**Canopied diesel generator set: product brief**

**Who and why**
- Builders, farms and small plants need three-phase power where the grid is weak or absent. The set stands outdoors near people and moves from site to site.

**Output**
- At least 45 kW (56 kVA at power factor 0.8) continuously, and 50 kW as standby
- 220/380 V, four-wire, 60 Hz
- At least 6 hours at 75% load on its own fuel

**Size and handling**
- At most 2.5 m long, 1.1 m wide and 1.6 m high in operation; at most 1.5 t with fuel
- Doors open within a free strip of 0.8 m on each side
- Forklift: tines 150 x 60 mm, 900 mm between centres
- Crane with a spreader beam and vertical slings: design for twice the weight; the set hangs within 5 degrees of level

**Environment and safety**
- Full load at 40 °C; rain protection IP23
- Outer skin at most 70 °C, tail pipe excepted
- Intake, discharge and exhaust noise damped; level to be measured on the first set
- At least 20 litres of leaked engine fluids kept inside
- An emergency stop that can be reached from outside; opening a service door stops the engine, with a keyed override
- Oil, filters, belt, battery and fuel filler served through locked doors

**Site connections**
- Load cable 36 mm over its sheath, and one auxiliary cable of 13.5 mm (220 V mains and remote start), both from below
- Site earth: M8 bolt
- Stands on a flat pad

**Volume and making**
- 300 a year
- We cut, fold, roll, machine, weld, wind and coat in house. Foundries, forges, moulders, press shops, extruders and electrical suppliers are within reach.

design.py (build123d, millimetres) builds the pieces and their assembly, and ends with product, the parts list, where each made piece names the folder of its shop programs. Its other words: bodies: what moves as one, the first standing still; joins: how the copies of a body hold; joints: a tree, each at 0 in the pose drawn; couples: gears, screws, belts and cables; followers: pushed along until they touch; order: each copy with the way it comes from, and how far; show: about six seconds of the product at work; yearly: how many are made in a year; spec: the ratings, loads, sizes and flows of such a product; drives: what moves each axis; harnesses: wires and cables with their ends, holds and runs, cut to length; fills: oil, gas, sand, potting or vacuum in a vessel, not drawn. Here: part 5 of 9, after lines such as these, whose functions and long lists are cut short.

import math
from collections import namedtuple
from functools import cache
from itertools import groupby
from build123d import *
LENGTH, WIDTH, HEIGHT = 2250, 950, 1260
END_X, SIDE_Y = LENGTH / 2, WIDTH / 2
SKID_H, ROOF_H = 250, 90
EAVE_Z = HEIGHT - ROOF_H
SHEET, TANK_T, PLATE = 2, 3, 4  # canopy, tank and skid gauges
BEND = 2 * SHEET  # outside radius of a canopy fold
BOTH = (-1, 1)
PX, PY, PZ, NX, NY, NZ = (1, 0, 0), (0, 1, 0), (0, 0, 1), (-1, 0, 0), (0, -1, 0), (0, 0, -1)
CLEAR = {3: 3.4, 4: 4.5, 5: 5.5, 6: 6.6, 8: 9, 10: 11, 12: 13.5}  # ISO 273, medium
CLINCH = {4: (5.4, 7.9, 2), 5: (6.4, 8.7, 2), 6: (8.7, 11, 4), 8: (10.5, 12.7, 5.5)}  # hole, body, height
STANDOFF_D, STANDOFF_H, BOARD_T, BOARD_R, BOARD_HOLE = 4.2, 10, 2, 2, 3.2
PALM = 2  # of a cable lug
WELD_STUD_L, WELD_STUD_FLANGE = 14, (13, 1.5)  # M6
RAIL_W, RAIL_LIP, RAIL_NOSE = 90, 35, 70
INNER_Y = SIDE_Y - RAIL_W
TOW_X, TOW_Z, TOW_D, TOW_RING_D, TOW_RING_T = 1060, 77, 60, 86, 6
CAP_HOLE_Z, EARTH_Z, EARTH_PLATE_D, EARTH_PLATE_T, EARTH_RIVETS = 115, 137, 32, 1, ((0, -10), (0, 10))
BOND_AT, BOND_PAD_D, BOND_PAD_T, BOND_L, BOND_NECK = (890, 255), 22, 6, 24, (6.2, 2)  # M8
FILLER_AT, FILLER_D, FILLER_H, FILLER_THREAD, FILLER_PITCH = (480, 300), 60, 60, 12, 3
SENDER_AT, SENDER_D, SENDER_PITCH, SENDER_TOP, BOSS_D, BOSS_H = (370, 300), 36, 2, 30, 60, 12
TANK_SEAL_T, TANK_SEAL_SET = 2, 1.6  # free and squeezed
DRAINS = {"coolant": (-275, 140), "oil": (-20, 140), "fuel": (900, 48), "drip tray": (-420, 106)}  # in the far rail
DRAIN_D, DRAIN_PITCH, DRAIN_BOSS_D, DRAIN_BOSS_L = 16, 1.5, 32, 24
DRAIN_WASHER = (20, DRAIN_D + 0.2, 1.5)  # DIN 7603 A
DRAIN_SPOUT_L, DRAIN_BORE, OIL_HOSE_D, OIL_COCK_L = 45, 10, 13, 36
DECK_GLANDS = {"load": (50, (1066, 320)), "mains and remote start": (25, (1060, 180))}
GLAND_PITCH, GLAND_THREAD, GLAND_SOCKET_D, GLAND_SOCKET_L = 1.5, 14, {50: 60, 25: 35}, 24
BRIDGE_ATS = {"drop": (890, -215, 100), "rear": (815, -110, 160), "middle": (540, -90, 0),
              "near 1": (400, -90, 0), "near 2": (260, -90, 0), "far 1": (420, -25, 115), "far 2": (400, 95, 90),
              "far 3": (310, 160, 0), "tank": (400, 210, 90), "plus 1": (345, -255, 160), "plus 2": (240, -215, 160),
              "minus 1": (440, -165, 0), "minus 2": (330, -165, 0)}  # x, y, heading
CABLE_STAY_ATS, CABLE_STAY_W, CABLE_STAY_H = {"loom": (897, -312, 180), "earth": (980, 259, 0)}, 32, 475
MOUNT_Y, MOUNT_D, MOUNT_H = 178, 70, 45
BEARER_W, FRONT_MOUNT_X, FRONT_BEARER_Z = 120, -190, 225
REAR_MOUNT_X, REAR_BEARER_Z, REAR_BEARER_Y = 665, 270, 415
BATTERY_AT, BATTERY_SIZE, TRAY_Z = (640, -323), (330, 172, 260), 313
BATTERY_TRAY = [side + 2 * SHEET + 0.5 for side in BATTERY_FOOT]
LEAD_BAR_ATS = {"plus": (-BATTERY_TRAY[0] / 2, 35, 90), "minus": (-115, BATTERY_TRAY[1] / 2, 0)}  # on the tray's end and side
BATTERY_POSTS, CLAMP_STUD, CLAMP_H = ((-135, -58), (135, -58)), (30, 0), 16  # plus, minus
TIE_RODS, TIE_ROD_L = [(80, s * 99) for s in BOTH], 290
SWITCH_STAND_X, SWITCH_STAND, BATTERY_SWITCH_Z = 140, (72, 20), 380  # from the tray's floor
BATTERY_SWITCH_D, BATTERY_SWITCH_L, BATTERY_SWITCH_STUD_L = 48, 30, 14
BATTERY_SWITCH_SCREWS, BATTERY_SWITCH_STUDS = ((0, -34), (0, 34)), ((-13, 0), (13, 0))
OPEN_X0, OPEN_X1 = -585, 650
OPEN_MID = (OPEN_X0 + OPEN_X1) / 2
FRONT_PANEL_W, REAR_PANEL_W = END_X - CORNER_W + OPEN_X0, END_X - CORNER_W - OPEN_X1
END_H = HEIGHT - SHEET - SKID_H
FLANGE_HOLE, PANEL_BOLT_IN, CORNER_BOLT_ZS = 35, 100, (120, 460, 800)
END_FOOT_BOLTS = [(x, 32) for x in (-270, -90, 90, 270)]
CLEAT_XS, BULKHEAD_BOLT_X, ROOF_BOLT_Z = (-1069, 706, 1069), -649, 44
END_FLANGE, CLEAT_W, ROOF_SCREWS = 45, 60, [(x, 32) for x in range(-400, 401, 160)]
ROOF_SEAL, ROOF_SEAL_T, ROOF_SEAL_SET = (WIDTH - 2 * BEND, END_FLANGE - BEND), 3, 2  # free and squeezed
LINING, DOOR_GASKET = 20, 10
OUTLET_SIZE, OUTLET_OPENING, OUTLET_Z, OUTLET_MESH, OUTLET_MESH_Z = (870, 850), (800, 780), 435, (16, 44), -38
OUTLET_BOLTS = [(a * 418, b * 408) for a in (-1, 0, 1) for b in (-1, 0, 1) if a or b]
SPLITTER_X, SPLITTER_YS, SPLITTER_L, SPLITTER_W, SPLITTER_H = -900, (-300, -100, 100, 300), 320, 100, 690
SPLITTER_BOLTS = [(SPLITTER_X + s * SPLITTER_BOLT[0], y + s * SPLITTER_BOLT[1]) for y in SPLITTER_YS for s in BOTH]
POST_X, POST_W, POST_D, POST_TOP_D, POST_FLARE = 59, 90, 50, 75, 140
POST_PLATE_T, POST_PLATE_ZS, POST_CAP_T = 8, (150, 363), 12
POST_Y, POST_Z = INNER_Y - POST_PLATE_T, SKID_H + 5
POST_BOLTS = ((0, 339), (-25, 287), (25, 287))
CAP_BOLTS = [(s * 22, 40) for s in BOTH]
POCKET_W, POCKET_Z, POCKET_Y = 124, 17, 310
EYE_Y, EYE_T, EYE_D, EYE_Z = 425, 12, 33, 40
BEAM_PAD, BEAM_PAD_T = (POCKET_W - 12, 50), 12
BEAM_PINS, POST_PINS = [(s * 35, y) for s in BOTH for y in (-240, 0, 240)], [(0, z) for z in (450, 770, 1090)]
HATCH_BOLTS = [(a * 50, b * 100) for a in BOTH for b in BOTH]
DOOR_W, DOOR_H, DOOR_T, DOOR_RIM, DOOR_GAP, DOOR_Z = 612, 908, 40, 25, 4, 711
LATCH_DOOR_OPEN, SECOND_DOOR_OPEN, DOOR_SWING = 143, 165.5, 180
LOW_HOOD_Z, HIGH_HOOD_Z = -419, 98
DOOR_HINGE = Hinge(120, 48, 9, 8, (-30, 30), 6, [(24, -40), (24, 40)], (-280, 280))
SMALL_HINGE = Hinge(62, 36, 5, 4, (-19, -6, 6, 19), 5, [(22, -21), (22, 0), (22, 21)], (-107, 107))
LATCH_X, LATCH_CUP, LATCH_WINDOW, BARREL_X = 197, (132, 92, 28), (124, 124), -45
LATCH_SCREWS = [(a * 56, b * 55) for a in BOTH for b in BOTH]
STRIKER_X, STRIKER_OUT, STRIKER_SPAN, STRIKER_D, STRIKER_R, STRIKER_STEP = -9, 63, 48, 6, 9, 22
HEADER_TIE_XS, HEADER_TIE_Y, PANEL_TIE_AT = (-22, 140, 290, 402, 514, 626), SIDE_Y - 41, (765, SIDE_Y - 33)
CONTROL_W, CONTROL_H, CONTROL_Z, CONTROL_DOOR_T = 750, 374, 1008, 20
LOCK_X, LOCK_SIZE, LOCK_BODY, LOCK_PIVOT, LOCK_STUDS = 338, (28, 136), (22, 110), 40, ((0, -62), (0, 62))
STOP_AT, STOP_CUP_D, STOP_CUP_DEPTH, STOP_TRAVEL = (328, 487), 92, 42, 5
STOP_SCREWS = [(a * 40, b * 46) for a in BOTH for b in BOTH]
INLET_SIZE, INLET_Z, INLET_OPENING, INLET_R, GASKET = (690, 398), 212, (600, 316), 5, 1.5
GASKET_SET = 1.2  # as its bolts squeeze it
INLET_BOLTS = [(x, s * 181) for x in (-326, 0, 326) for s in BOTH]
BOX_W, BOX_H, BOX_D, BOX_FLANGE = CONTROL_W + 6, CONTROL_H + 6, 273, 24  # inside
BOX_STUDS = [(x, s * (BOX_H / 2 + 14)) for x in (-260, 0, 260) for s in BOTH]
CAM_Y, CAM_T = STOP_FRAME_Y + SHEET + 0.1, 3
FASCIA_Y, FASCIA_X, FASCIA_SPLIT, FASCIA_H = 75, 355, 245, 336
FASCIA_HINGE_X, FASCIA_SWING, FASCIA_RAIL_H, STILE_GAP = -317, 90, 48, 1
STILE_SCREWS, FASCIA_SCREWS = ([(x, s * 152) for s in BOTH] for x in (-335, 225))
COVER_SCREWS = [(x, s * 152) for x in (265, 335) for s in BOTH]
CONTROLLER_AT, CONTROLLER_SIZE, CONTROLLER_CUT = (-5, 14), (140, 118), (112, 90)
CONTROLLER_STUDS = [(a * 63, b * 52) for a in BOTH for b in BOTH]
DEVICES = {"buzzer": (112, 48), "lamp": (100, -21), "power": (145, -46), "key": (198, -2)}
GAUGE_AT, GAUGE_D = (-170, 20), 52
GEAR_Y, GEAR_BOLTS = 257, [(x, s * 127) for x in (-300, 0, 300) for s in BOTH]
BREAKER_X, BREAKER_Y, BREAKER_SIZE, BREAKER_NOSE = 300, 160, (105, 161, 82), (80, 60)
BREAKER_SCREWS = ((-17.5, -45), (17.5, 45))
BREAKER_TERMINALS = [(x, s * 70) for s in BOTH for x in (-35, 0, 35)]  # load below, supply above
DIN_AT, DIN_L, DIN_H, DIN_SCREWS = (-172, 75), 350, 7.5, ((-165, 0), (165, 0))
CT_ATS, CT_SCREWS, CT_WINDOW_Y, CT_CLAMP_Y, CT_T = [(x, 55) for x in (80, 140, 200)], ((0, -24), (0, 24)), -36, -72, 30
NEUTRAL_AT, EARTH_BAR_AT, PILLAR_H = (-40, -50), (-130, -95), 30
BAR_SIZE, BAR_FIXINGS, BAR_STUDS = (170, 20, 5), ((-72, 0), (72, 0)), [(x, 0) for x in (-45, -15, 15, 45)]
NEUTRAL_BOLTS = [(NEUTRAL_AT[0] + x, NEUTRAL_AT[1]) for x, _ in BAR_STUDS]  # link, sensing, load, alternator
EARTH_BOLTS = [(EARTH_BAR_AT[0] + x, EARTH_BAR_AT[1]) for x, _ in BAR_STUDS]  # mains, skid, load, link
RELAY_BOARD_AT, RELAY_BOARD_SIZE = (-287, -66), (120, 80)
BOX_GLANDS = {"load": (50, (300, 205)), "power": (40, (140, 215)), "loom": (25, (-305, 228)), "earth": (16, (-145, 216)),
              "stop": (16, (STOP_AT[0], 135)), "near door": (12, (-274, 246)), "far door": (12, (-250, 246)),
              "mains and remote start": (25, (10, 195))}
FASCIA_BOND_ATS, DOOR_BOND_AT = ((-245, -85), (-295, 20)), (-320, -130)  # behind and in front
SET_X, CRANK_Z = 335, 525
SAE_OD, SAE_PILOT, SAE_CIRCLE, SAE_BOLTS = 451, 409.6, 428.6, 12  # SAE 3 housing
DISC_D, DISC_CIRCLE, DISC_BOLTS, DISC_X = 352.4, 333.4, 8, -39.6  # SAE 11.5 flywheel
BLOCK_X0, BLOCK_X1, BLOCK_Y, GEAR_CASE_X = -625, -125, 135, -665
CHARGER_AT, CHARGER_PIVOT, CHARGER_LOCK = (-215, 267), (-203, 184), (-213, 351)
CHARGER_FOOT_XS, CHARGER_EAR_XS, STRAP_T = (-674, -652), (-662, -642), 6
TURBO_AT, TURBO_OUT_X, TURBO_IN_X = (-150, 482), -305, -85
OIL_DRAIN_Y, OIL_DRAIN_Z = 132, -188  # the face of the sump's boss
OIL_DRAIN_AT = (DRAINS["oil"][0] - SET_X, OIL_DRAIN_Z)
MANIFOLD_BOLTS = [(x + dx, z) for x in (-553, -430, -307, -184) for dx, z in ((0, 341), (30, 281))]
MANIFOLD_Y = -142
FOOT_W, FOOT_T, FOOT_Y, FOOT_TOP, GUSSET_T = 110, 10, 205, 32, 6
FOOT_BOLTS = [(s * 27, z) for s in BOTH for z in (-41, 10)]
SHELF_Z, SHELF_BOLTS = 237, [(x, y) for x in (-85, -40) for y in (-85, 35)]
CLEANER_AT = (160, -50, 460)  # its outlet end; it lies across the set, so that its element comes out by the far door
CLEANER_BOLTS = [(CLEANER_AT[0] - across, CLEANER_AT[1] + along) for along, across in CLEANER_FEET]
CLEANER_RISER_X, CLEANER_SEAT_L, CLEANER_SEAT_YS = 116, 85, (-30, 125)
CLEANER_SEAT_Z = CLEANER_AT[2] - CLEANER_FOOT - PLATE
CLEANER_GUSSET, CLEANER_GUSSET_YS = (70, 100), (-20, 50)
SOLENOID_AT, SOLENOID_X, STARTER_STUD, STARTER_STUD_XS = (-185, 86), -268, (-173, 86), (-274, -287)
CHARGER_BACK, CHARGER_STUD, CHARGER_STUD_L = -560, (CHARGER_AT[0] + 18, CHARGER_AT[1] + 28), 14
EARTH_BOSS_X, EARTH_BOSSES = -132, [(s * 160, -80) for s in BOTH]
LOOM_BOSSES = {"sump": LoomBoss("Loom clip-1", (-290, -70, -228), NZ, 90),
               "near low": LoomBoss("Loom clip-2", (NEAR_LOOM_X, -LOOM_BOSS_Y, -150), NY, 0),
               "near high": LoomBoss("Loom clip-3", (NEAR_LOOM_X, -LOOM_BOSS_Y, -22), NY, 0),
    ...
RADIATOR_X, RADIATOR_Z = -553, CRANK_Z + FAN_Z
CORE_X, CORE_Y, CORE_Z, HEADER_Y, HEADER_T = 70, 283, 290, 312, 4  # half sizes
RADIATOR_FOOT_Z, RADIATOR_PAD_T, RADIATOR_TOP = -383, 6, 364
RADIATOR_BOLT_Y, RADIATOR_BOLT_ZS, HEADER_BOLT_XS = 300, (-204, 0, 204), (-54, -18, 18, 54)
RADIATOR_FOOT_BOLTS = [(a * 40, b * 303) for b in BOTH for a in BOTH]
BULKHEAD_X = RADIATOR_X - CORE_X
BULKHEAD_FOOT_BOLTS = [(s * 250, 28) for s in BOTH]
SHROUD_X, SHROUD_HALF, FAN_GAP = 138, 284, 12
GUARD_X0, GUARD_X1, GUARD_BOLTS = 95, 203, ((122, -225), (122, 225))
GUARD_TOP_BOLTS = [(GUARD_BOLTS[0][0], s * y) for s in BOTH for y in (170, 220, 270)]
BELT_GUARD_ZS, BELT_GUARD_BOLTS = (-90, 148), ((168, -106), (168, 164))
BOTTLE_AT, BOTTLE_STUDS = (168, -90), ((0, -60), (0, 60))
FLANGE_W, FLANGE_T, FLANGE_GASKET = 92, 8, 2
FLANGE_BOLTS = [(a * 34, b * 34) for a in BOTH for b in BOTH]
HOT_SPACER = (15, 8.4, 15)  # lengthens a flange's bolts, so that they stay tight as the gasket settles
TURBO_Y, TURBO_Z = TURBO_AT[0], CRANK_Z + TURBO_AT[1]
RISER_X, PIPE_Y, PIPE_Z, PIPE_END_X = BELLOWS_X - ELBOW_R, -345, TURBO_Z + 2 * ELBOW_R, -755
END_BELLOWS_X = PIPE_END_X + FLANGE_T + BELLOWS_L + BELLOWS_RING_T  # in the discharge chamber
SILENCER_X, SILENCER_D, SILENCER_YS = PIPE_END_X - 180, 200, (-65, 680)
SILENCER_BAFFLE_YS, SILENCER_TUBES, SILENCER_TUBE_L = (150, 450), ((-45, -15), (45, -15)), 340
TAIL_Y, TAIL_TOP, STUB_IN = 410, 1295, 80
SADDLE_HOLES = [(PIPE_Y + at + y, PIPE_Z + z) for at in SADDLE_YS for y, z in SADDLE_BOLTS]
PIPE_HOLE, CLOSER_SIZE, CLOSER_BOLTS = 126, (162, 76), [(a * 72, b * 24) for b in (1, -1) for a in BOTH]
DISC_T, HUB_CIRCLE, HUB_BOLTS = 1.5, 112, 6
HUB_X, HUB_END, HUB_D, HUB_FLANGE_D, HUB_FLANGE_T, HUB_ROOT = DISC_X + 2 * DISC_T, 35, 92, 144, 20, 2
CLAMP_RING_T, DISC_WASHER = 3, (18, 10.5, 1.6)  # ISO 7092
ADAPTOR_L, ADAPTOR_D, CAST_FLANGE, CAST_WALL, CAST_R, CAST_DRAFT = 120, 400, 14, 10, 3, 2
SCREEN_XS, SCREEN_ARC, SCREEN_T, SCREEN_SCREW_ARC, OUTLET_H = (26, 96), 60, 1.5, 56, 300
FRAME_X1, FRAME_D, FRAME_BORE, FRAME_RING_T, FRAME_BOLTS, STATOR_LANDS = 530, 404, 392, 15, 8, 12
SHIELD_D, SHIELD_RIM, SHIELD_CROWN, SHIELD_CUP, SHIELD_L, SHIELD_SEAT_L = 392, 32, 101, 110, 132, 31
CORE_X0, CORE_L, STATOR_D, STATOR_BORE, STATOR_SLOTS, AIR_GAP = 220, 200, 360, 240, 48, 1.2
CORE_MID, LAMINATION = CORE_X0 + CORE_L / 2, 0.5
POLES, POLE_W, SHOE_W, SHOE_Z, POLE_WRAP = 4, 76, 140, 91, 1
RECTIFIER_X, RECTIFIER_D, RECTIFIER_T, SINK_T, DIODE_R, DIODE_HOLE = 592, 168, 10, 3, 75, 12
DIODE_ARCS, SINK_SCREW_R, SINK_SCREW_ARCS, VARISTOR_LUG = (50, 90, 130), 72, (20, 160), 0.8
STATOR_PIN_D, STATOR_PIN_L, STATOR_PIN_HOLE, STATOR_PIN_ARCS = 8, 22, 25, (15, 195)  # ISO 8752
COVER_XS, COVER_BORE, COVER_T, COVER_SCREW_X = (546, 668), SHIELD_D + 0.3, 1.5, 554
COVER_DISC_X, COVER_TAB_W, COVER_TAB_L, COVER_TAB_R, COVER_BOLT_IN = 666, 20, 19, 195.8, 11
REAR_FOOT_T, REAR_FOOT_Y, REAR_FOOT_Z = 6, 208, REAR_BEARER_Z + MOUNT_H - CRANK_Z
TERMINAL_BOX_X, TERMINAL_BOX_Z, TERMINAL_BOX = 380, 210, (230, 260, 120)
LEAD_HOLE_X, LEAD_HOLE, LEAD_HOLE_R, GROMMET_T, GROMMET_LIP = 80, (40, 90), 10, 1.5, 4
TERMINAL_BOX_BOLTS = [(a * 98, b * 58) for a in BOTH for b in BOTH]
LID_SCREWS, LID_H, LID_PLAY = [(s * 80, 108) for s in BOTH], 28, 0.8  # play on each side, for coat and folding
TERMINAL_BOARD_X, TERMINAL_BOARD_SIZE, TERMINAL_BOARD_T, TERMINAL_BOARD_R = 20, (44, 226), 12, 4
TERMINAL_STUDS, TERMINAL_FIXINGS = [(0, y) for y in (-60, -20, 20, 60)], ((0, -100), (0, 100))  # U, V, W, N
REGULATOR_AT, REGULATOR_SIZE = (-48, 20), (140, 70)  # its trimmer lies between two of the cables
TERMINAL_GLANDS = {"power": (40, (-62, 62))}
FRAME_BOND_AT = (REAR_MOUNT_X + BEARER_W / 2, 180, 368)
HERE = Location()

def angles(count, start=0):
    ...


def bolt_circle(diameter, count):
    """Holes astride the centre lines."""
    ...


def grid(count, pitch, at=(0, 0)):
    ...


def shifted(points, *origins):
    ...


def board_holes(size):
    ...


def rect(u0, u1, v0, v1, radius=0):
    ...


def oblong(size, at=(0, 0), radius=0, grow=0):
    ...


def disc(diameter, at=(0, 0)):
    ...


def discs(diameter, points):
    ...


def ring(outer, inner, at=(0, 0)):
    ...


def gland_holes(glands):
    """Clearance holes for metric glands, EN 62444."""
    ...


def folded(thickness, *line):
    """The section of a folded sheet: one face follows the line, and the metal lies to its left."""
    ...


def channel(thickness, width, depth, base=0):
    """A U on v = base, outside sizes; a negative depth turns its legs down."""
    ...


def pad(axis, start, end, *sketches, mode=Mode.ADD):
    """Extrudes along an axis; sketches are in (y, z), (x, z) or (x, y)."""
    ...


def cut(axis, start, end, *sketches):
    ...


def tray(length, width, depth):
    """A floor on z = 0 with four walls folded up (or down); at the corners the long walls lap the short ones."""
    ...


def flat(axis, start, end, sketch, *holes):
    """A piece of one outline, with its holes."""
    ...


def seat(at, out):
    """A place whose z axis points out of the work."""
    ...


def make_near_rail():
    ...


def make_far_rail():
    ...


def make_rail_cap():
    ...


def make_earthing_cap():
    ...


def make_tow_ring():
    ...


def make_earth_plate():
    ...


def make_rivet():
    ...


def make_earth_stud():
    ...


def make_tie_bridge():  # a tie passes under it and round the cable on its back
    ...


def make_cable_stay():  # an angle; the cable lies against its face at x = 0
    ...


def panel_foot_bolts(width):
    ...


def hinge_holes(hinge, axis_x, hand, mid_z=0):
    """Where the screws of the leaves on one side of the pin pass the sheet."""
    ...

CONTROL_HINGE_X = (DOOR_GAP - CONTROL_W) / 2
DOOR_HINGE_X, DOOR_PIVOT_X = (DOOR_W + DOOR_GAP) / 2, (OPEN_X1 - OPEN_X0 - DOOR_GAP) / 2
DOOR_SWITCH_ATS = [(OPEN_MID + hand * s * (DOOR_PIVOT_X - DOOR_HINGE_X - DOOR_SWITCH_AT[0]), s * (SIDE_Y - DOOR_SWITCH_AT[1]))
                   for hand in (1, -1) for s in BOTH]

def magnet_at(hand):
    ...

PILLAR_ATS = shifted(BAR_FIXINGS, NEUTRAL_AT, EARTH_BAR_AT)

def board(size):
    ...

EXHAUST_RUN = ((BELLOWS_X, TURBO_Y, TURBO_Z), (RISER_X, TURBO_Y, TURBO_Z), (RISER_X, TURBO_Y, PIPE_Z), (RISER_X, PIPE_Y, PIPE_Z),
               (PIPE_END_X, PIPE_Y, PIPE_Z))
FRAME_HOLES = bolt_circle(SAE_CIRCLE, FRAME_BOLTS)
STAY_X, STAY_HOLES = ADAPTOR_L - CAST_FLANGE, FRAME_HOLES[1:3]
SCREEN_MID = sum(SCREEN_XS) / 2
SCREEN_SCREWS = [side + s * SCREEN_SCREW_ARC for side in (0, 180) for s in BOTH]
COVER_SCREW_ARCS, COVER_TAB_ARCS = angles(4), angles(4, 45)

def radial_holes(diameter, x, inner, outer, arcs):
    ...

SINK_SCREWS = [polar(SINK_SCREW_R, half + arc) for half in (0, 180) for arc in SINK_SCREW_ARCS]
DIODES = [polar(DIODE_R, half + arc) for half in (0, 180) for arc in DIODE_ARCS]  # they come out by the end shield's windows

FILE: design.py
def make_inlet_cover_band():
    with BuildPart() as band:
        pad("X", *COVER_XS, ring(COVER_BORE + 2 * COVER_T, COVER_BORE))
        radial_holes(CLEAR[5], COVER_SCREW_X, SHIELD_D / 2 - 1, SHIELD_D / 2 + 3, COVER_SCREW_ARCS)
        radial_holes(CLEAR[5], COVER_DISC_X - COVER_BOLT_IN, SHIELD_D / 2 - 1, SHIELD_D / 2 + 3, COVER_TAB_ARCS)
    return band.part


def make_inlet_cover_disc():  # it comes off by itself, and out by the end panel, for work on the diodes
    vents = [oblong((50, 8), (y, z)) for y, z in grid((6, 23), (56, 14)) if math.hypot(abs(y) + 25, abs(z) + 4) < SHIELD_D / 2 - 10]
    r, half = COVER_TAB_R, COVER_TAB_W / 2
    ear = flat("Z", -half, half, folded(COVER_T, (0, r - 8), (0, r), (-COVER_TAB_L, r)))
    with BuildPart() as cover:
        pad("X", -COVER_T, 0, disc(2 * r))
        cut("X", -COVER_T, 0, *vents, *[Rot(0, 0, a) * rect(r - 6, r, -half - 2, half + 2) for a in COVER_TAB_ARCS])
        add([Rot(a, 0, 0) * ear for a in COVER_TAB_ARCS])
        radial_holes(CLINCH[5][0], -COVER_BOLT_IN, r - 3, r + 1, COVER_TAB_ARCS)
    return cover.part


def make_terminal_box_seat():
    half = 80
    with BuildPart() as stool:
        pad("X", -TERMINAL_BOX[0] / 2, TERMINAL_BOX[0] / 2,
            channel(PLATE, 2 * half, math.sqrt((FRAME_D / 2) ** 2 - (half - PLATE) ** 2) - TERMINAL_BOX_Z))
        cut("Z", -PLATE, 0, oblong(LEAD_HOLE, (LEAD_HOLE_X, 0), LEAD_HOLE_R), *discs(CLINCH[6][0], TERMINAL_BOX_BOLTS))
    return stool.part


def make_terminal_box():
    y = TERMINAL_BOX[1] / 2
    with BuildPart() as box:
        add(tray(*TERMINAL_BOX))
        cut("Z", 0, SHEET, oblong(LEAD_HOLE, (LEAD_HOLE_X, 0), LEAD_HOLE_R), *discs(CLEAR[6], TERMINAL_BOX_BOLTS),
            *discs(CLINCH[6][0], shifted(TERMINAL_FIXINGS, (TERMINAL_BOARD_X, 0))),
            *discs(STANDOFF_D, shifted(board_holes(REGULATOR_SIZE[::-1]), REGULATOR_AT)))
        cut("Y", -y, y, *discs(CLINCH[5][0], LID_SCREWS))
        cut("Y", y - SHEET, y, *gland_holes(TERMINAL_GLANDS))
    return box.part


def make_lead_grommet():  # round the edges of the box's floor and its seat
    def loop(grow):
        return oblong(LEAD_HOLE, radius=LEAD_HOLE_R + grow, grow=grow)

    with BuildPart() as grommet:
        pad("Z", -PLATE, SHEET, loop(0))
        pad("Z", SHEET, SHEET + GROMMET_T, loop(GROMMET_LIP))
        pad("Z", -PLATE - GROMMET_T, -PLATE, loop(GROMMET_LIP))
        cut("Z", -PLATE - GROMMET_T, SHEET + GROMMET_T, loop(-GROMMET_T))
    return grommet.part


def make_terminal_lid():
    length, width, height = TERMINAL_BOX
    with BuildPart() as lid:
        add(tray(*[side + 2 * (SHEET + LID_PLAY) for side in (length, width)], -LID_H))
        cut("Y", -width, width, *discs(CLEAR[5], shifted(LID_SCREWS, (0, -height - BEND))))
    return lid.part


def make_terminal_board():
    return flat("Z", 0, TERMINAL_BOARD_T, oblong(TERMINAL_BOARD_SIZE, radius=TERMINAL_BOARD_R), *discs(CLEAR[8], TERMINAL_STUDS),
                *discs(CLEAR[6], TERMINAL_FIXINGS))


def make_regulator_board():
    return board(REGULATOR_SIZE)


# ================================================================ places
HALF = Rot(0, 0, 180)
FACING = {-1: HERE, 1: HALF}  # near side, far side
SIDES = ("near", "far")
SET, RADIATOR, ROOF = Pos(SET_X, 0, CRANK_Z), Pos(RADIATOR_X, 0, RADIATOR_Z), Pos(0, 0, EAVE_Z)
DECK, BATTERY = Pos(0, 0, SKID_H), Pos(*BATTERY_AT, TRAY_Z)
FUEL_CAP, SENDER = (DECK * Pos(*at, top + TANK_SEAL_SET) for at, top in ((FILLER_AT, FILLER_H), (SENDER_AT, BOSS_H)))
MOUNTS = [Pos(x, s * MOUNT_Y, z) for x, z in ((FRONT_MOUNT_X, FRONT_BEARER_Z), (REAR_MOUNT_X, REAR_BEARER_Z)) for s in BOTH]
GLAND_SOCKETS = {size: DECK * seat((*at, -PLATE), NZ) for size, at in DECK_GLANDS.values()}
DRAIN_FACE = INNER_Y + PLATE + DRAIN_BOSS_L
HOSE_TAILS = [seat((x, INNER_Y, z), NY) for x, z in (DRAINS["coolant"], DRAINS["oil"])]
OIL_COCK = SET * seat((OIL_DRAIN_AT[0], OIL_DRAIN_Y, OIL_DRAIN_Z), PY)
SPOUT_FACE = DRAIN_FACE + DRAIN_WASHER[2] + DRAIN_SPOUT_L
BATTERY_TOP = BATTERY * Pos(0, 0, SHEET + BATTERY_SIZE[2])
CONTROL_WALL, OUTLET_WALL = (Pos(s * END_X, 0, SKID_H) * Rot(0, 0, s * 90) for s in (1, -1))
BULKHEAD = Pos(BULKHEAD_X, 0, SKID_H) * Rot(0, 0, 90)
CONTROL = CONTROL_WALL * Pos(0, 0, CONTROL_Z - SKID_H)
INLET = CONTROL_WALL * Pos(0, -GASKET_SET, INLET_Z)
OUTLET = OUTLET_WALL * Pos(0, 0, OUTLET_Z)
FASCIA, GEAR, BREAKER = CONTROL * Pos(0, FASCIA_Y, 0), CONTROL * Pos(0, GEAR_Y, 0), CONTROL * Pos(BREAKER_X, BREAKER_Y, 0)
CONTROL_PIVOT, LOCK_HANDLE = CONTROL * Pos(CONTROL_HINGE_X, -SMALL_HINGE.out, 0), CONTROL * Pos(LOCK_X, 0, LOCK_PIVOT)
FASCIA_PIVOT = FASCIA * Pos(FASCIA_HINGE_X, -SMALL_HINGE.out, 0)
SMALL_HINGES = [pivot * Pos(0, 0, z) for pivot in (CONTROL_PIVOT, FASCIA_PIVOT) for z in SMALL_HINGE.zs]
HATCH = Pos(RADIATOR_X, 0, HEIGHT + GASKET_SET)
POLE_PLACES = [SET * Pos(CORE_MID, 0, 0) * Rot(a, 0, 0) for a in angles(POLES)]
SLOT_PLACES = [SET * Pos(CORE_X0, 0, 0) * Rot(a, 0, 0) for a in angles(STATOR_SLOTS)]
TERMINALS = SET * Pos(TERMINAL_BOX_X, 0, TERMINAL_BOX_Z)
TERMINAL_BOARD = TERMINALS * Pos(TERMINAL_BOARD_X, 0, SHEET + PILLAR_H)
STUD_SEATS = TERMINAL_BOARD * Pos(0, 0, TERMINAL_BOARD_T + 8)
SILENCER, TAIL = Pos(SILENCER_X, PIPE_Y, PIPE_Z), Pos(SILENCER_X, PIPE_Y + TAIL_Y, TAIL_TOP)
TURBO_OUTLET, PIPE_END = Pos(SET_X + TURBO_OUT_X, TURBO_Y, TURBO_Z), Pos(PIPE_END_X, PIPE_Y, PIPE_Z)
BELLOWS = (seat(EXHAUST_RUN[0], PX), seat((END_BELLOWS_X, PIPE_Y, PIPE_Z), NX))
PACKINGS = [SILENCER * Pos(0, y + SHEET / 2, 0) for y in SILENCER_BAFFLE_YS]
RAIL_ENDS = [Pos(-e * END_X, s * (SIDE_Y - RAIL_W / 2), 0) * FACING[e] for s in BOTH for e in BOTH]
EARTH_PLATE = RAIL_ENDS[0] * seat((0, 0, EARTH_Z), PX)
POSTS = [Pos(POST_X, s * POST_Y, 0) * FACING[s] for s in BOTH]
LIFTING_EYES = [ROOF * Pos(POST_X, s * EYE_Y, POCKET_Z) * FACING[s] for s in BOTH]
STRIKERS = [Pos(OPEN_MID, 0, DOOR_Z) * FACING[s] * Pos(STRIKER_X - OPEN_MID, -POST_Y, 0) for s in BOTH]
ENGINE_FEET = [Pos(FRONT_MOUNT_X, s * BLOCK_Y, CRANK_Z) * FACING[-s] for s in BOTH]
CLEANER_GUSSETS = [*[SET * Pos(CLEANER_RISER_X - PLATE, y, SHELF_Z + PLATE) * HALF for y in CLEANER_GUSSET_YS],
                   SET * Pos(CLEANER_RISER_X, CLEANER_GUSSET_YS[1], CLEANER_SEAT_Z) * Rot(180, 0, 0)]
CLEANER = SET * Pos(*CLEANER_AT) * Rot(0, 0, 90)
RADIATOR_FEET = [RADIATOR * Pos(0, s * RADIATOR_FOOT_BOLTS[-1][1], RADIATOR_FOOT_Z) * FACING[-s] for s in BOTH]
SPLITTERS = [DECK * Pos(SPLITTER_X, y) for y in SPLITTER_YS]
CLEATS = [Pos(x, s * (SIDE_Y - SHEET), EAVE_Z) * FACING[s] for s in BOTH for x in CLEAT_XS]
PLUS_CLAMP, MINUS_CLAMP = (BATTERY_TOP * Pos(*at) * Rot(0, 0, a) for at, a in zip(BATTERY_POSTS, (0, 90)))


def on_wall(frame, at, y=0):
    return frame * Pos(at[0], y, at[1])


PIPE_CLOSER = on_wall(BULKHEAD, (PIPE_Y, PIPE_Z - SKID_H), SHEET)
STOP_CUP = on_wall(CONTROL_WALL, STOP_AT)
STOP = STOP_CUP * Pos(0, STOP_CUP_DEPTH - SHEET, 0)
DIN, BARS = on_wall(GEAR, DIN_AT), GEAR * Pos(0, -PILLAR_H - BAR_SIZE[2], 0)
RELAY_BOARD = on_wall(GEAR, RELAY_BOARD_AT, SHEET - STANDOFF_H) * Rot(90, 0, 0)
REGULATOR = TERMINALS * Pos(*REGULATOR_AT, STANDOFF_H) * Rot(0, 0, 90)
FRAME_BOND = seat(FRAME_BOND_AT, PX)
BRIDGES = {name: DECK * Pos(x, y) * Rot(0, 0, turn) for name, (x, y, turn) in BRIDGE_ATS.items()}
CABLE_STAYS = {name: DECK * Pos(x, y) * Rot(0, 0, turn) for name, (x, y, turn) in CABLE_STAY_ATS.items()}
LEAD_BARS = {name: BATTERY * Pos(x, y) * Rot(0, 0, turn) for name, (x, y, turn) in LEAD_BAR_ATS.items()}
BATTERY_SWITCH = BATTERY * Pos(SWITCH_STAND_X, BATTERY_TRAY[1] / 2, BATTERY_SWITCH_Z)
BONDS = [("fascia bonds", "Fascia-1", on_wall(FASCIA, FASCIA_BOND_ATS[0], SHEET) * seat((0, 0, 0), PY)),
         ("fascia bonds", "Fascia-1", on_wall(FASCIA, FASCIA_BOND_ATS[1]) * seat((0, 0, 0), NY)),
         ("control door bond", "Control door-1", on_wall(CONTROL, DOOR_BOND_AT, SHEET) * seat((0, 0, 0), PY))]
TIE_MOUNTS = {name: (host, CONTROL * seat(at, out) * Rot(0, 0, turn)) for name, host, at, out, turn in (
    ("relays", "Gear plate-1", (-230, GEAR_Y, 5), NY, 0), ("senders", "Gear plate-1", (-150, GEAR_Y, -5), NY, 90),
    *[(f"fascia {k}", "Fascia-1", (x, FASCIA_Y + SHEET, -105), PY, 0) for k, x in enumerate((60, 120), 1)],
    *[(f"leaf {k}", "Fascia-1", (x, FASCIA_Y + SHEET, z), PY, 0) for k, (x, z) in enumerate(((-235, -40), (-100, -75)), 1)],
    *[(f"meter {k}", "Fascia-1", (x, FASCIA_Y + SHEET, 80), PY, 0) for k, x in enumerate((-235, -125), 1)],
    *[(f"ceiling {k}", "Control box-1", (x, 140, BOX_H / 2), NZ, 0) for k, x in enumerate((-80, -205), 1)],
    ("loop", "Control box-1", (-230, 175, BOX_H / 2), NZ, 0), ("riser", "Gear plate-1", (28, GEAR_Y, 65), NY, 90),
    ("bond", "Control box-1", (-178, 172, -BOX_H / 2), PZ, 90),
    *[(f"back {k}", "Control box-1", (x, BOX_D, 165), NY, 0) for k, x in enumerate((230, 120, 10), 1)],
    *[(f"floor {k}", "Control box-1", (x, 135, -BOX_H / 2), PZ, 0) for k, x in enumerate((-195, -60, 75, 210), 1)],
    *[(f"under {k}", "Control box-1", (x, 145, -BOX_H / 2 - SHEET), NZ, 0) for k, x in enumerate((-70, 60, 190), 1)],
    *[(f"across {k}", "Control box-1", (x, BOX_D + SHEET, 165), PY, 0) for k, x in enumerate(range(350, -251, -120), 1)],
    *[(f"down {k}", "Control box-1", (-340, BOX_D + SHEET, z), PY, 90) for k, z in enumerate((100, -30, -160), 1)])}
TIE_MOUNTS["regulator"] = ("Terminal box-1", TERMINALS * Pos(40, 14, SHEET))
TIE_MOUNTS |= {f"{side} panel": (f"{side.title()} rear panel-1", ROOF * Pos(PANEL_TIE_AT[0], s * PANEL_TIE_AT[1]))
               for side, s in zip(SIDES, BOTH)}
TIE_STRIPS = {f"Tie strip-{k}": ROOF * Pos(0, s * HEADER_TIE_Y, SHEET) for k, s in enumerate(BOTH, 1)}
LOOM_SEATS = {b.carries: SET * seat(b.at, b.out) * Rot(0, 0, b.turn) for b in LOOM_BOSSES.values()}

Panel = namedtuple("Panel", "name lining cord rail place hand width cleats")
PANELS = [Panel(f"{side} {end} panel-1", lining, f"{end.title()} eave cord-{BOTH.index(s) + 1}", f"{side} rail-1",
                Pos(x, s * SIDE_Y, SKID_H) * FACING[s], hand, width, [f"Roof cleat-{k}" for k in cleats])
          for side, s, end, lining, x, hand, width, cleats in (
    ("Near", -1, "front", "Front panel lining-1", OPEN_X0, 1, FRONT_PANEL_W, [1]),
    ("Near", -1, "rear", "Rear panel lining-1", OPEN_X1, -1, REAR_PANEL_W, [2, 3]),
    ("Far", 1, "front", "Front panel lining-2", OPEN_X0, -1, FRONT_PANEL_W, [4]),
    ("Far", 1, "rear", "Rear panel lining-2", OPEN_X1, 1, REAR_PANEL_W, [5, 6]))]
LININGS = [p.place * Pos(0, SHEET + LINING / 2, 0) * FACING[-p.hand] for p in PANELS]

Door = namedtuple("Door", "name pan hand angle wall pivot swung place hood_z")


def hung(name, pan, side, hand, angle):
    wall = Pos(OPEN_MID, side * SIDE_Y, DOOR_Z) * FACING[side]
    pivot = wall * Pos(-hand * DOOR_PIVOT_X, -DOOR_HINGE.out, 0)
    swung = pivot * Rot(0, 0, -hand * angle)
    return Door(name, pan, hand, angle, wall, pivot, swung, swung * Pos(hand * DOOR_HINGE_X, DOOR_HINGE.out, 0),
                LOW_HOOD_Z if hand > 0 else HIGH_HOOD_Z)


DOORS = [hung("near latch door", "Latch door-1", -1, 1, LATCH_DOOR_OPEN), hung("far latch door", "Latch door-2", 1, 1, 0),
         hung("near second door", "Second door-1", -1, -1, SECOND_DOOR_OPEN), hung("far second door", "Second door-2", 1, -1, 0)]
LATCH_DOORS, SECOND_DOORS = DOORS[:2], DOORS[2:]
LATCHES = [d.place * Pos(LATCH_X, 0, 0) for d in LATCH_DOORS]
DOOR_SWITCHES = [ROOF * seat((*at, 0), NZ) for at in DOOR_SWITCH_ATS]

# ================================================================ fastenings
# The serrated flanges lock bolts and nuts, and cut through the coat, so that each bolted panel and cover is earthed.
# Plain bolts and screws on the engine, the alternator and the lock's cam go in with thread locker.
Fastener = namedtuple("Fastener", "joint piece name place host")
FASTENERS = []


def fit(joint, piece, seats, host=None):
    """Copies of a standard part; host is the piece that a nut, stud, stand-off or plug is welded to or pressed into."""
    for place in seats:
        FASTENERS.append(Fastener(joint, piece, f"{piece}-{len(places(piece)) + 1}", place, host))


def places(piece):
    return [f.place for f in FASTENERS if f.piece == piece]


def face(frame, out, level, points):
    """Seats on a face square to an axis of the frame."""
    axis = [abs(v) for v in out].index(1)
    return [frame * seat((*p[:axis], level, *p[axis:]), out) for p in points]


def bolted(joint, bolt, seats, grip, nut, host=None):
    fit(joint, bolt, seats)
    fit(joint, nut, [place * Pos(0, 0, -grip) * Rot(180, 0, 0) for place in seats], host)


def radial(x, radius, arcs):
    return [SET * Rot(arc - 90, 0, 0) * Pos(x, 0, radius) for arc in arcs]


STATOR_PINS = radial(CORE_MID, FRAME_D / 2 - STATOR_PIN_L, STATOR_PIN_ARCS)


def glands(joint, frame, out, level, holes, empty=()):
    for name, (size, at) in holes.items():
        seats = face(frame, out, level, [at])
        bolted(joint, f"Gland M{size}", seats, SHEET, f"Gland nut M{size}")
        if name in empty:
            fit(f"{joint} plugs", f"Gland plug M{size}", seats, FASTENERS[-2].name)


def board_fixings(joint, frame, size, host):
    fit(joint, "Screw M3x6", face(frame, PZ, BOARD_T, board_holes(size)))
    fit(joint, "Standoff M3", face(frame, NZ, 0, board_holes(size)), host)

def skid_fastenings():
    for joint, bolt, x, top, foot, host in (
            ("engine mounts", "Bolt M12x25", FRONT_MOUNT_X, FRONT_BEARER_Z, FOOT_T, "Engine bearer-1"),
            ("alternator mounts", "Bolt M12x20", REAR_MOUNT_X, REAR_BEARER_Z, REAR_FOOT_T, "Alternator bearer-1")):
        bolted(joint, bolt, face(HERE, PZ, top + MOUNT_H + foot, [(x, s * MOUNT_Y) for s in BOTH]), foot + MOUNT_H + PLATE,
               "Weld nut M12", host)
    fit("earth stud", "Nut M8", face(DECK, PZ, BOND_PAD_T + 2 * PALM, [BOND_AT]))
    fit("frame bond", "Nut M8", [FRAME_BOND * Pos(0, 0, BOND_PAD_T + PALM)])
    fit("battery", "Clinch nut M6", face(BATTERY, NZ, -TANK_T, TIE_RODS), "Battery stand-1")
    fit("battery", "Nut M6", face(BATTERY_TOP, PZ, SHEET, TIE_RODS))
    fit("battery leads", "Nut M8", [clamp * Pos(*CLAMP_STUD, CLAMP_H + PALM) for clamp in (PLUS_CLAMP, MINUS_CLAMP)])
    bolted("battery switch", "Screw M5x12", face(BATTERY_SWITCH, NY, -5, BATTERY_SWITCH_SCREWS), 5 + TANK_T, "Clinch nut M5",
           "Switch stand-1")
    fit("battery leads", "Nut M8", face(BATTERY_SWITCH, PY, BATTERY_SWITCH_L + PALM, BATTERY_SWITCH_STUDS))
    for size, socket in GLAND_SOCKETS.items():
        mouth = [socket * Pos(0, 0, GLAND_SOCKET_L)]
        fit("deck glands", f"Gland M{size}", mouth)
        fit("deck glands plugs", f"Gland plug M{size}", mouth, FASTENERS[-1].name)


def lining_pins(joint, seats, host):
    for place in seats:
        fit(f"{joint} pins", "Weld pin", [place], host)
        fit(f"{joint} caps", "Lining cap", [place * Pos(0, 0, LINING)], FASTENERS[-1].name)


def canopy_fastenings():
    lining_pins("beam", face(ROOF * Pos(POST_X, 0), NZ, POCKET_Z - PLATE, BEAM_PINS), "Lifting beam-1")
    for k, (post, side) in enumerate(zip(POSTS, BOTH), 1):
        lining_pins(f"post {k}", face(post, PY, PLATE, POST_PINS), f"Post-{k}")
        bolted(f"post {k}", "Bolt M12x25", face(post, NY, -POST_PLATE_T, POST_BOLTS), POST_PLATE_T + PLATE, "Nut M12")
        fit("roof", "Bolt M12x30", face(post, PZ, EAVE_Z + POCKET_Z + BEAM_PAD_T, CAP_BOLTS))
        bolted("roof", "Bolt M8x16", face(ROOF, (0, side, 0), side * SIDE_Y, [(BULKHEAD_BOLT_X, ROOF_BOLT_Z)]), 2 * SHEET,
               "Clinch nut M8", "Bulkhead-1")
    for panel in PANELS:
        bolted(panel.name, "Bolt M8x16", face(panel.place, PZ, SHEET,
                                              [(panel.hand * x, y) for x, y in panel_foot_bolts(panel.width)]), SHEET + PLATE,
               "Clinch nut M8", panel.rail)
        wall = "Outlet wall-1" if panel.width == FRONT_PANEL_W else "Control wall-1"
        bolted(wall, "Bolt M8x16", face(panel.place, (panel.hand, 0, 0), panel.hand * (SHEET - panel.width),
                                        [(FLANGE_HOLE, z) for z in CORNER_BOLT_ZS]), 2 * SHEET, "Clinch nut M8", wall)
    for k, cleat in enumerate(CLEATS, 1):
        bolted("roof", "Bolt M8x16", face(cleat, NY, -SHEET, [(0, ROOF_BOLT_Z)]), SHEET + TANK_T, "Clinch nut M8",
               f"Roof cleat-{k}")
    bolted("outlet wall foot", "Bolt M8x16", face(OUTLET_WALL, PZ, SHEET, END_FOOT_BOLTS), SHEET + TANK_T, "Clinch nut M8",
           "Front deck-1")
    bolted("control wall foot", "Bolt M8x16", face(CONTROL_WALL, PZ, SHEET, END_FOOT_BOLTS), SHEET + PLATE, "Clinch nut M8",
           "Tank deck-1")
    bolted("bulkhead", "Bolt M8x16", face(BULKHEAD, PZ, SHEET, BULKHEAD_FOOT_BOLTS), SHEET + TANK_T, "Clinch nut M8",
           "Front deck-1")
    bolted("splitters", "Bolt M8x16", face(DECK, PZ, SHEET, SPLITTER_BOLTS), SHEET + TANK_T, "Clinch nut M8", "Front deck-1")
    bolted("pipe closers", "Bolt M6x12", face(PIPE_CLOSER, PY, SHEET, CLOSER_BOLTS), 2 * SHEET, "Clinch nut M6", "Bulkhead-1")
    fit("door switches", "Switch nut M12", face(ROOF, PZ, SHEET, DOOR_SWITCH_ATS))
    bolted("hatch", "Bolt M6x16", face(HATCH, PZ, SHEET, HATCH_BOLTS), 2 * SHEET + GASKET_SET, "Clinch nut M6", "Roof-1")
    bolted("inlet panel", "Bolt M8x16", face(INLET, NY, -SHEET, INLET_BOLTS), 2 * SHEET + GASKET_SET, "Clinch nut M8", "Control wall-1")
    bolted("outlet panel", "Bolt M8x16", face(OUTLET, NY, -SHEET, OUTLET_BOLTS), 2 * SHEET, "Clinch nut M8", "Outlet wall-1")
    for wall, name in ((OUTLET_WALL, "Outlet wall-1"), (CONTROL_WALL, "Control wall-1")):  # with thread sealant
        bolted("roof", "Screw M5x12", face(wall, PZ, END_H + SHEET, ROOF_SCREWS), 2 * SHEET + ROOF_SEAL_SET, "Clinch nut M5", name)
    for door in DOORS:
        fit(f"{door.name} leaves", "Nut M6", face(door.swung, PY, DOOR_HINGE.out + SHEET, hinge_holes(DOOR_HINGE, 0, door.hand)))
        fit(f"{door.name} jamb", "Nut M6", face(door.pivot, PY, DOOR_HINGE.out + SHEET, hinge_holes(DOOR_HINGE, 0, -door.hand)))
        fit(f"{door.name} magnet", "Switch nut M12", face(door.place, NZ, DOOR_H / 2 - SHEET, [magnet_at(door.hand)]))
    for door, latch in zip(LATCH_DOORS, LATCHES):
        bolted(f"{door.name} latch", "Screw M5x12", face(latch, NY, -3, LATCH_SCREWS), 3 + SHEET, "Clinch nut M5", door.pan)


def control_fastenings():
    for joint, pivot, hand, host in (
            ("control door leaves", CONTROL_PIVOT, 1, "Control door-1"), ("control door jamb", CONTROL_PIVOT, -1, "Control wall-1"),
            ("fascia leaves", FASCIA_PIVOT, 1, "Fascia-1"), ("fascia jamb", FASCIA_PIVOT, -1, "Hinge plate-1")):
        bolted(joint, "Sunk screw M5x10", face(pivot, NY, 0, hinge_holes(SMALL_HINGE, 0, hand)), SMALL_HINGE.out + SHEET,
               "Clinch nut M5", host)
    fit("box studs", "Clinch stud M6", face(CONTROL, PY, SHEET, BOX_STUDS), "Door stop frame-1")
    fit("control box", "Nut M6", face(CONTROL, PY, 3 * SHEET, BOX_STUDS))
    fit("lock", "Nut M4", face(CONTROL, PY, SHEET, shifted(LOCK_STUDS, (LOCK_X, 0))))
    fit("lock cam", "Screw M4x10", face(LOCK_HANDLE, PY, CAM_Y + CAM_T, [(0, 0)]))
    bolted("stop cup", "Screw M4x12", face(STOP_CUP, NY, -3, STOP_SCREWS), 3 + SHEET, "Nut M4")
    fit("stop switch", "Ring nut M22", face(STOP, PY, SHEET, [(0, 0)]))
    fit("devices", "Ring nut M22", face(FASCIA, PY, SHEET, DEVICES.values()))
    fit("devices", "Ring nut M52", face(FASCIA, PY, SHEET, [GAUGE_AT]))
    fit("devices", "Nut M4", face(FASCIA, PY, SHEET, shifted(CONTROLLER_STUDS, CONTROLLER_AT)))
    for k, s in enumerate((1, -1), 1):
        for joint, screw, ats in (("dead front", "Screw M5x12", STILE_SCREWS), ("fascia", "Screw M5x12", FASCIA_SCREWS),
                                  ("dead front", "Bolt M5x12", COVER_SCREWS)):
            bolted(joint, screw, face(FASCIA, NY, 0, [p for p in ats if s * p[1] > 0]), 2 * SHEET, "Clinch nut M5", f"Fascia rail-{k}")
    bolted("gear plate", "Bolt M6x12", face(CONTROL, PY, BOX_D + SHEET, GEAR_BOLTS), 2 * SHEET, "Clinch nut M6", "Gear plate-1")
    bolted("gear", "Screw M4x16", face(BREAKER, NY, -10, BREAKER_SCREWS), 10 + SHEET, "Clinch nut M4", "Breaker bracket-1")
    bolted("gear", "Screw M4x10", face(DIN, NY, -1, DIN_SCREWS), 1 + SHEET, "Clinch nut M4", "Gear plate-1")
    bolted("gear", "Screw M4x10", face(GEAR, NY, -4, shifted(CT_SCREWS, *CT_ATS)), 4 + SHEET, "Clinch nut M4", "Gear plate-1")
    for pillar, ats in (("Insulator", PILLAR_ATS[:2]), ("Earth pillar", PILLAR_ATS[2:])):
        bolted("gear", pillar, face(GEAR, NY, 0, ats), SHEET, "Clinch nut M6", "Gear plate-1")
    fit("gear", "Bolt M8x16", face(BREAKER, NY, -24, BREAKER_TERMINALS[:3]) + face(BREAKER, NY, -24 - PALM, BREAKER_TERMINALS[3:]))
    for k, bolts in enumerate((NEUTRAL_BOLTS, EARTH_BOLTS), 1):
        fit("bars", "Clinch nut M8", face(BARS, PY, BAR_SIZE[2], bolts), f"Busbar-{k}")
    fit("bars", "Bolt M6x16", face(BARS, NY, 0, PILLAR_ATS))
    fit("bars", "Bolt M8x16", face(BARS, NY, 0, [NEUTRAL_BOLTS[2], *EARTH_BOLTS[::2]])
        + face(BARS, NY, -PALM, [*NEUTRAL_BOLTS[1::2], EARTH_BOLTS[1]]) + face(BARS, NY, -BAR_SIZE[2],
                                                                               (NEUTRAL_BOLTS[0], EARTH_BOLTS[3])))
    board_fixings("relay board", RELAY_BOARD, RELAY_BOARD_SIZE, "Gear plate-1")
    glands("box glands", CONTROL, NZ, -BOX_H / 2 - SHEET, BOX_GLANDS, empty=DECK_GLANDS)
    for joint, host, place in BONDS:
        fit(joint, "Weld stud M6", [place], host)
        fit(joint, "Nut M6", [place * Pos(0, 0, WELD_STUD_FLANGE[1] + PALM)])


def engine_fastenings():
    fit("manifold", "Bolt M8x20", face(SET, NY, MANIFOLD_Y, MANIFOLD_BOLTS))  # the engine's own, which reach its head
    fit("charger", "Hex bolt M8x35", face(SET, NX, CHARGER_FOOT_XS[0], [CHARGER_PIVOT]))
    fit("charger", "Bolt M8x20", face(SET, NX, CHARGER_EAR_XS[0] - STRAP_T, [CHARGER_LOCK]))
    for foot in ENGINE_FEET:
        fit("engine feet", "Bolt M12x30", face(foot, PY, FOOT_T, FOOT_BOLTS))
    fit("loom clips", "Bolt M6x12", [place * Pos(0, 0, SHEET) for place in LOOM_SEATS.values()])
    fit("engine terminals", "Bolt M8x16", face(SET, NX, EARTH_BOSS_X - PALM, EARTH_BOSSES))
    fit("engine terminals", "Nut M8", face(SET, NX, STARTER_STUD_XS[0] - 2 * PALM, [STARTER_STUD]))
    fit("engine terminals", "Nut M6", face(SET, PX, CHARGER_BACK + PALM, [CHARGER_STUD]))
    fit("cleaner bracket", "Bolt M8x20", face(SET, PZ, SHELF_Z + PLATE, SHELF_BOLTS))
    fit("cleaner", "Bolt M8x20", face(SET, NZ, CLEANER_SEAT_Z, CLEANER_BOLTS))
    flanks = [(s * RADIATOR_BOLT_Y, z) for s in BOTH for z in RADIATOR_BOLT_ZS]
    bolted("shroud", "Bolt M8x16", face(RADIATOR, PX, CORE_X + SHEET, flanks), 2 * SHEET, "Nut M8")
    bolted("bulkhead", "Bolt M8x16", face(RADIATOR, PX, SHEET - CORE_X, flanks), 2 * SHEET, "Clinch nut M8", "Bulkhead-1")
    bolted("radiator feet", "Bolt M8x20", face(RADIATOR, PZ, RADIATOR_FOOT_Z + HEADER_T, RADIATOR_FOOT_BOLTS),
           HEADER_T + RADIATOR_PAD_T, "Nut M8")
    for s in BOTH:
        bolted("radiator sides", "Bolt M6x16", face(RADIATOR, (0, 0, s), s * (CORE_Z + HEADER_T),
                                                    [(x, b * RADIATOR_BOLT_Y) for x in HEADER_BOLT_XS for b in BOTH]),
               HEADER_T + SHEET, "Nut M6")
        bolted("fan guards", "Bolt M8x16", face(RADIATOR, (0, s, 0), s * (SHROUD_HALF + SHEET), GUARD_BOLTS), 2 * SHEET,
               "Clinch nut M8", "Fan shroud-1")
    bolted("fan guards", "Bolt M6x12", face(RADIATOR, PZ, SHROUD_HALF + SHEET, GUARD_TOP_BOLTS), 2 * SHEET, "Clinch nut M6",
           "Fan shroud-1")
    bolted("belt guard", "Bolt M8x16", face(RADIATOR, NY, -SHROUD_HALF - 2 * SHEET, BELT_GUARD_BOLTS), 2 * SHEET, "Clinch nut M8",
           "Near fan guard-1")
    fit("bottle", "Nut M6", face(RADIATOR, NY, SHROUD_HALF, shifted(BOTTLE_STUDS, BOTTLE_AT)))
    for joint, seats, bolt in (("turbine flange", face(TURBO_OUTLET, NX, -FLANGE_GASKET - FLANGE_T, FLANGE_BOLTS), "Hot bolt M8x35"),
                               ("silencer flange", face(PIPE_END, PX, FLANGE_T, FLANGE_BOLTS), "Hot bolt M8x45")):
        fit(joint, "Hot spacer", seats)
        fit(joint, bolt, [place * Pos(0, 0, HOT_SPACER[2]) for place in seats])
    fit("silencer flange", "Hot nut M8", face(PIPE_END, NX, -FLANGE_GASKET - FLANGE_T, FLANGE_BOLTS))
    bolted("silencer", "Bolt M8x16", face(HERE, NX, BULKHEAD_X - SHEET - TANK_T, SADDLE_HOLES), TANK_T + SHEET, "Clinch nut M8",
           "Bulkhead-1")
    for k, holes in enumerate((SADDLE_HOLES[:2], SADDLE_HOLES[2:]), 1):
        bolted("saddle ends", "Bolt M8x16", face(HERE, NX, -END_X, holes), SHEET + TANK_T, "Clinch nut M8", f"Silencer saddle-{k}")


def alternator_fastenings():
    fit("hub", "Bolt M12x25", face(SET, NX, DISC_X - CLAMP_RING_T, bolt_circle(HUB_CIRCLE, HUB_BOLTS)))
    fit("flywheel", "Washer M10", face(SET, PX, HUB_X, bolt_circle(DISC_CIRCLE, DISC_BOLTS)))
    fit("flywheel", "Socket screw M10x25", face(SET, PX, HUB_X + DISC_WASHER[2], bolt_circle(DISC_CIRCLE, DISC_BOLTS)))
    fit("housing", "Bolt M10x30", face(SET, PX, CAST_FLANGE, bolt_circle(SAE_CIRCLE, SAE_BOLTS)))
    fit("adaptor", "Bolt M10x30", face(SET, NX, STAY_X, [at for at in FRAME_HOLES if at not in STAY_HOLES]))
    fit("cleaner stay", "Bolt M10x30", face(SET, NX, STAY_X - PLATE, STAY_HOLES))
    fit("end shield", "Bolt M10x30", face(SET, PX, FRAME_X1 + CAST_FLANGE, FRAME_HOLES))
    fit("screens", "Screw M5x12", radial(SCREEN_MID, ADAPTOR_D / 2 + SCREEN_T, SCREEN_SCREWS))
    fit("inlet cover", "Screw M5x12", radial(COVER_SCREW_X, COVER_BORE / 2 + COVER_T, COVER_SCREW_ARCS))
    bolted("inlet disc", "Bolt M5x12", radial(COVER_DISC_X - COVER_BOLT_IN, COVER_BORE / 2 + COVER_T, COVER_TAB_ARCS),
           COVER_BORE / 2 + 2 * COVER_T - COVER_TAB_R, "Clinch nut M5", "Inlet cover disc-1")
    fit("rectifier", "Screw M5x14", face(SET, PX, RECTIFIER_X + RECTIFIER_T + SINK_T + VARISTOR_LUG, SINK_SCREWS))
    for k, diodes in enumerate((DIODES[:3], DIODES[3:]), 1):
        bolted("rectifier", "Diode", face(SET, PX, RECTIFIER_X + RECTIFIER_T + SINK_T, diodes), SINK_T, "Clinch nut M6",
               f"Rectifier plate-{k}")
    bolted("terminal box", "Bolt M6x12", face(TERMINALS, PZ, SHEET, TERMINAL_BOX_BOLTS), SHEET + PLATE, "Clinch nut M6",
           "Terminal box seat-1")
    bolted("terminal box", "Insulator", face(TERMINAL_BOARD, PZ, -PILLAR_H, TERMINAL_FIXINGS), SHEET, "Clinch nut M6",
           "Terminal box-1")
    bolted("terminal studs", "Hex bolt M8x35", face(TERMINAL_BOARD, NZ, 0, TERMINAL_STUDS), TERMINAL_BOARD_T, "Nut M8")
    fit("terminal nuts", "Nut M8", face(STUD_SEATS, PZ, 2 * PALM, TERMINAL_STUDS))
    fit("terminal board", "Bolt M6x20", face(TERMINAL_BOARD, PZ, TERMINAL_BOARD_T, TERMINAL_FIXINGS))
    board_fixings("regulator", REGULATOR, REGULATOR_SIZE, "Terminal box-1")
    glands("terminal glands", TERMINALS, PY, TERMINAL_BOX[1] / 2, TERMINAL_GLANDS)
    for s in BOTH:
        bolted("terminal lid", "Bolt M5x12", face(TERMINALS, (0, s, 0), s * (TERMINAL_BOX[1] / 2 + LID_PLAY + SHEET), LID_SCREWS),
               2 * SHEET + LID_PLAY, "Clinch nut M5", "Terminal box-1")


skid_fastenings()
canopy_fastenings()
control_fastenings()
engine_fastenings()
alternator_fastenings()


def each(piece, locations):
    return [place * piece for place in locations]


if __name__ == "__main__":
    assembly = Compound(children=[
        Pos(0, -SIDE_Y, 0) * make_near_rail(),  # Near rail-1
        Pos(0, SIDE_Y, 0) * make_far_rail(),  # Far rail-1
        RAIL_ENDS[0] * make_earthing_cap(),  # Earthing cap-1
        *each(make_rail_cap(), RAIL_ENDS[1:]),  # Rail cap
        *each(make_tow_ring(), [seat((e * TOW_X, s * (INNER_Y + PLATE), TOW_Z), (0, s, 0)) for s in BOTH for e in BOTH]),  # Tow ring
        EARTH_PLATE * make_earth_plate(),  # Earth plate-1
        *each(make_rivet(), face(EARTH_PLATE, PZ, EARTH_PLATE_T, EARTH_RIVETS)),  # Rivet
        *each(make_earth_stud(), (Pos(*BOND_AT, SKID_H), FRAME_BOND)),  # Earth stud
        *each(make_tie_bridge(), BRIDGES.values()),  # Tie bridge
        *each(make_cable_stay(), CABLE_STAYS.values()),  # Cable stay
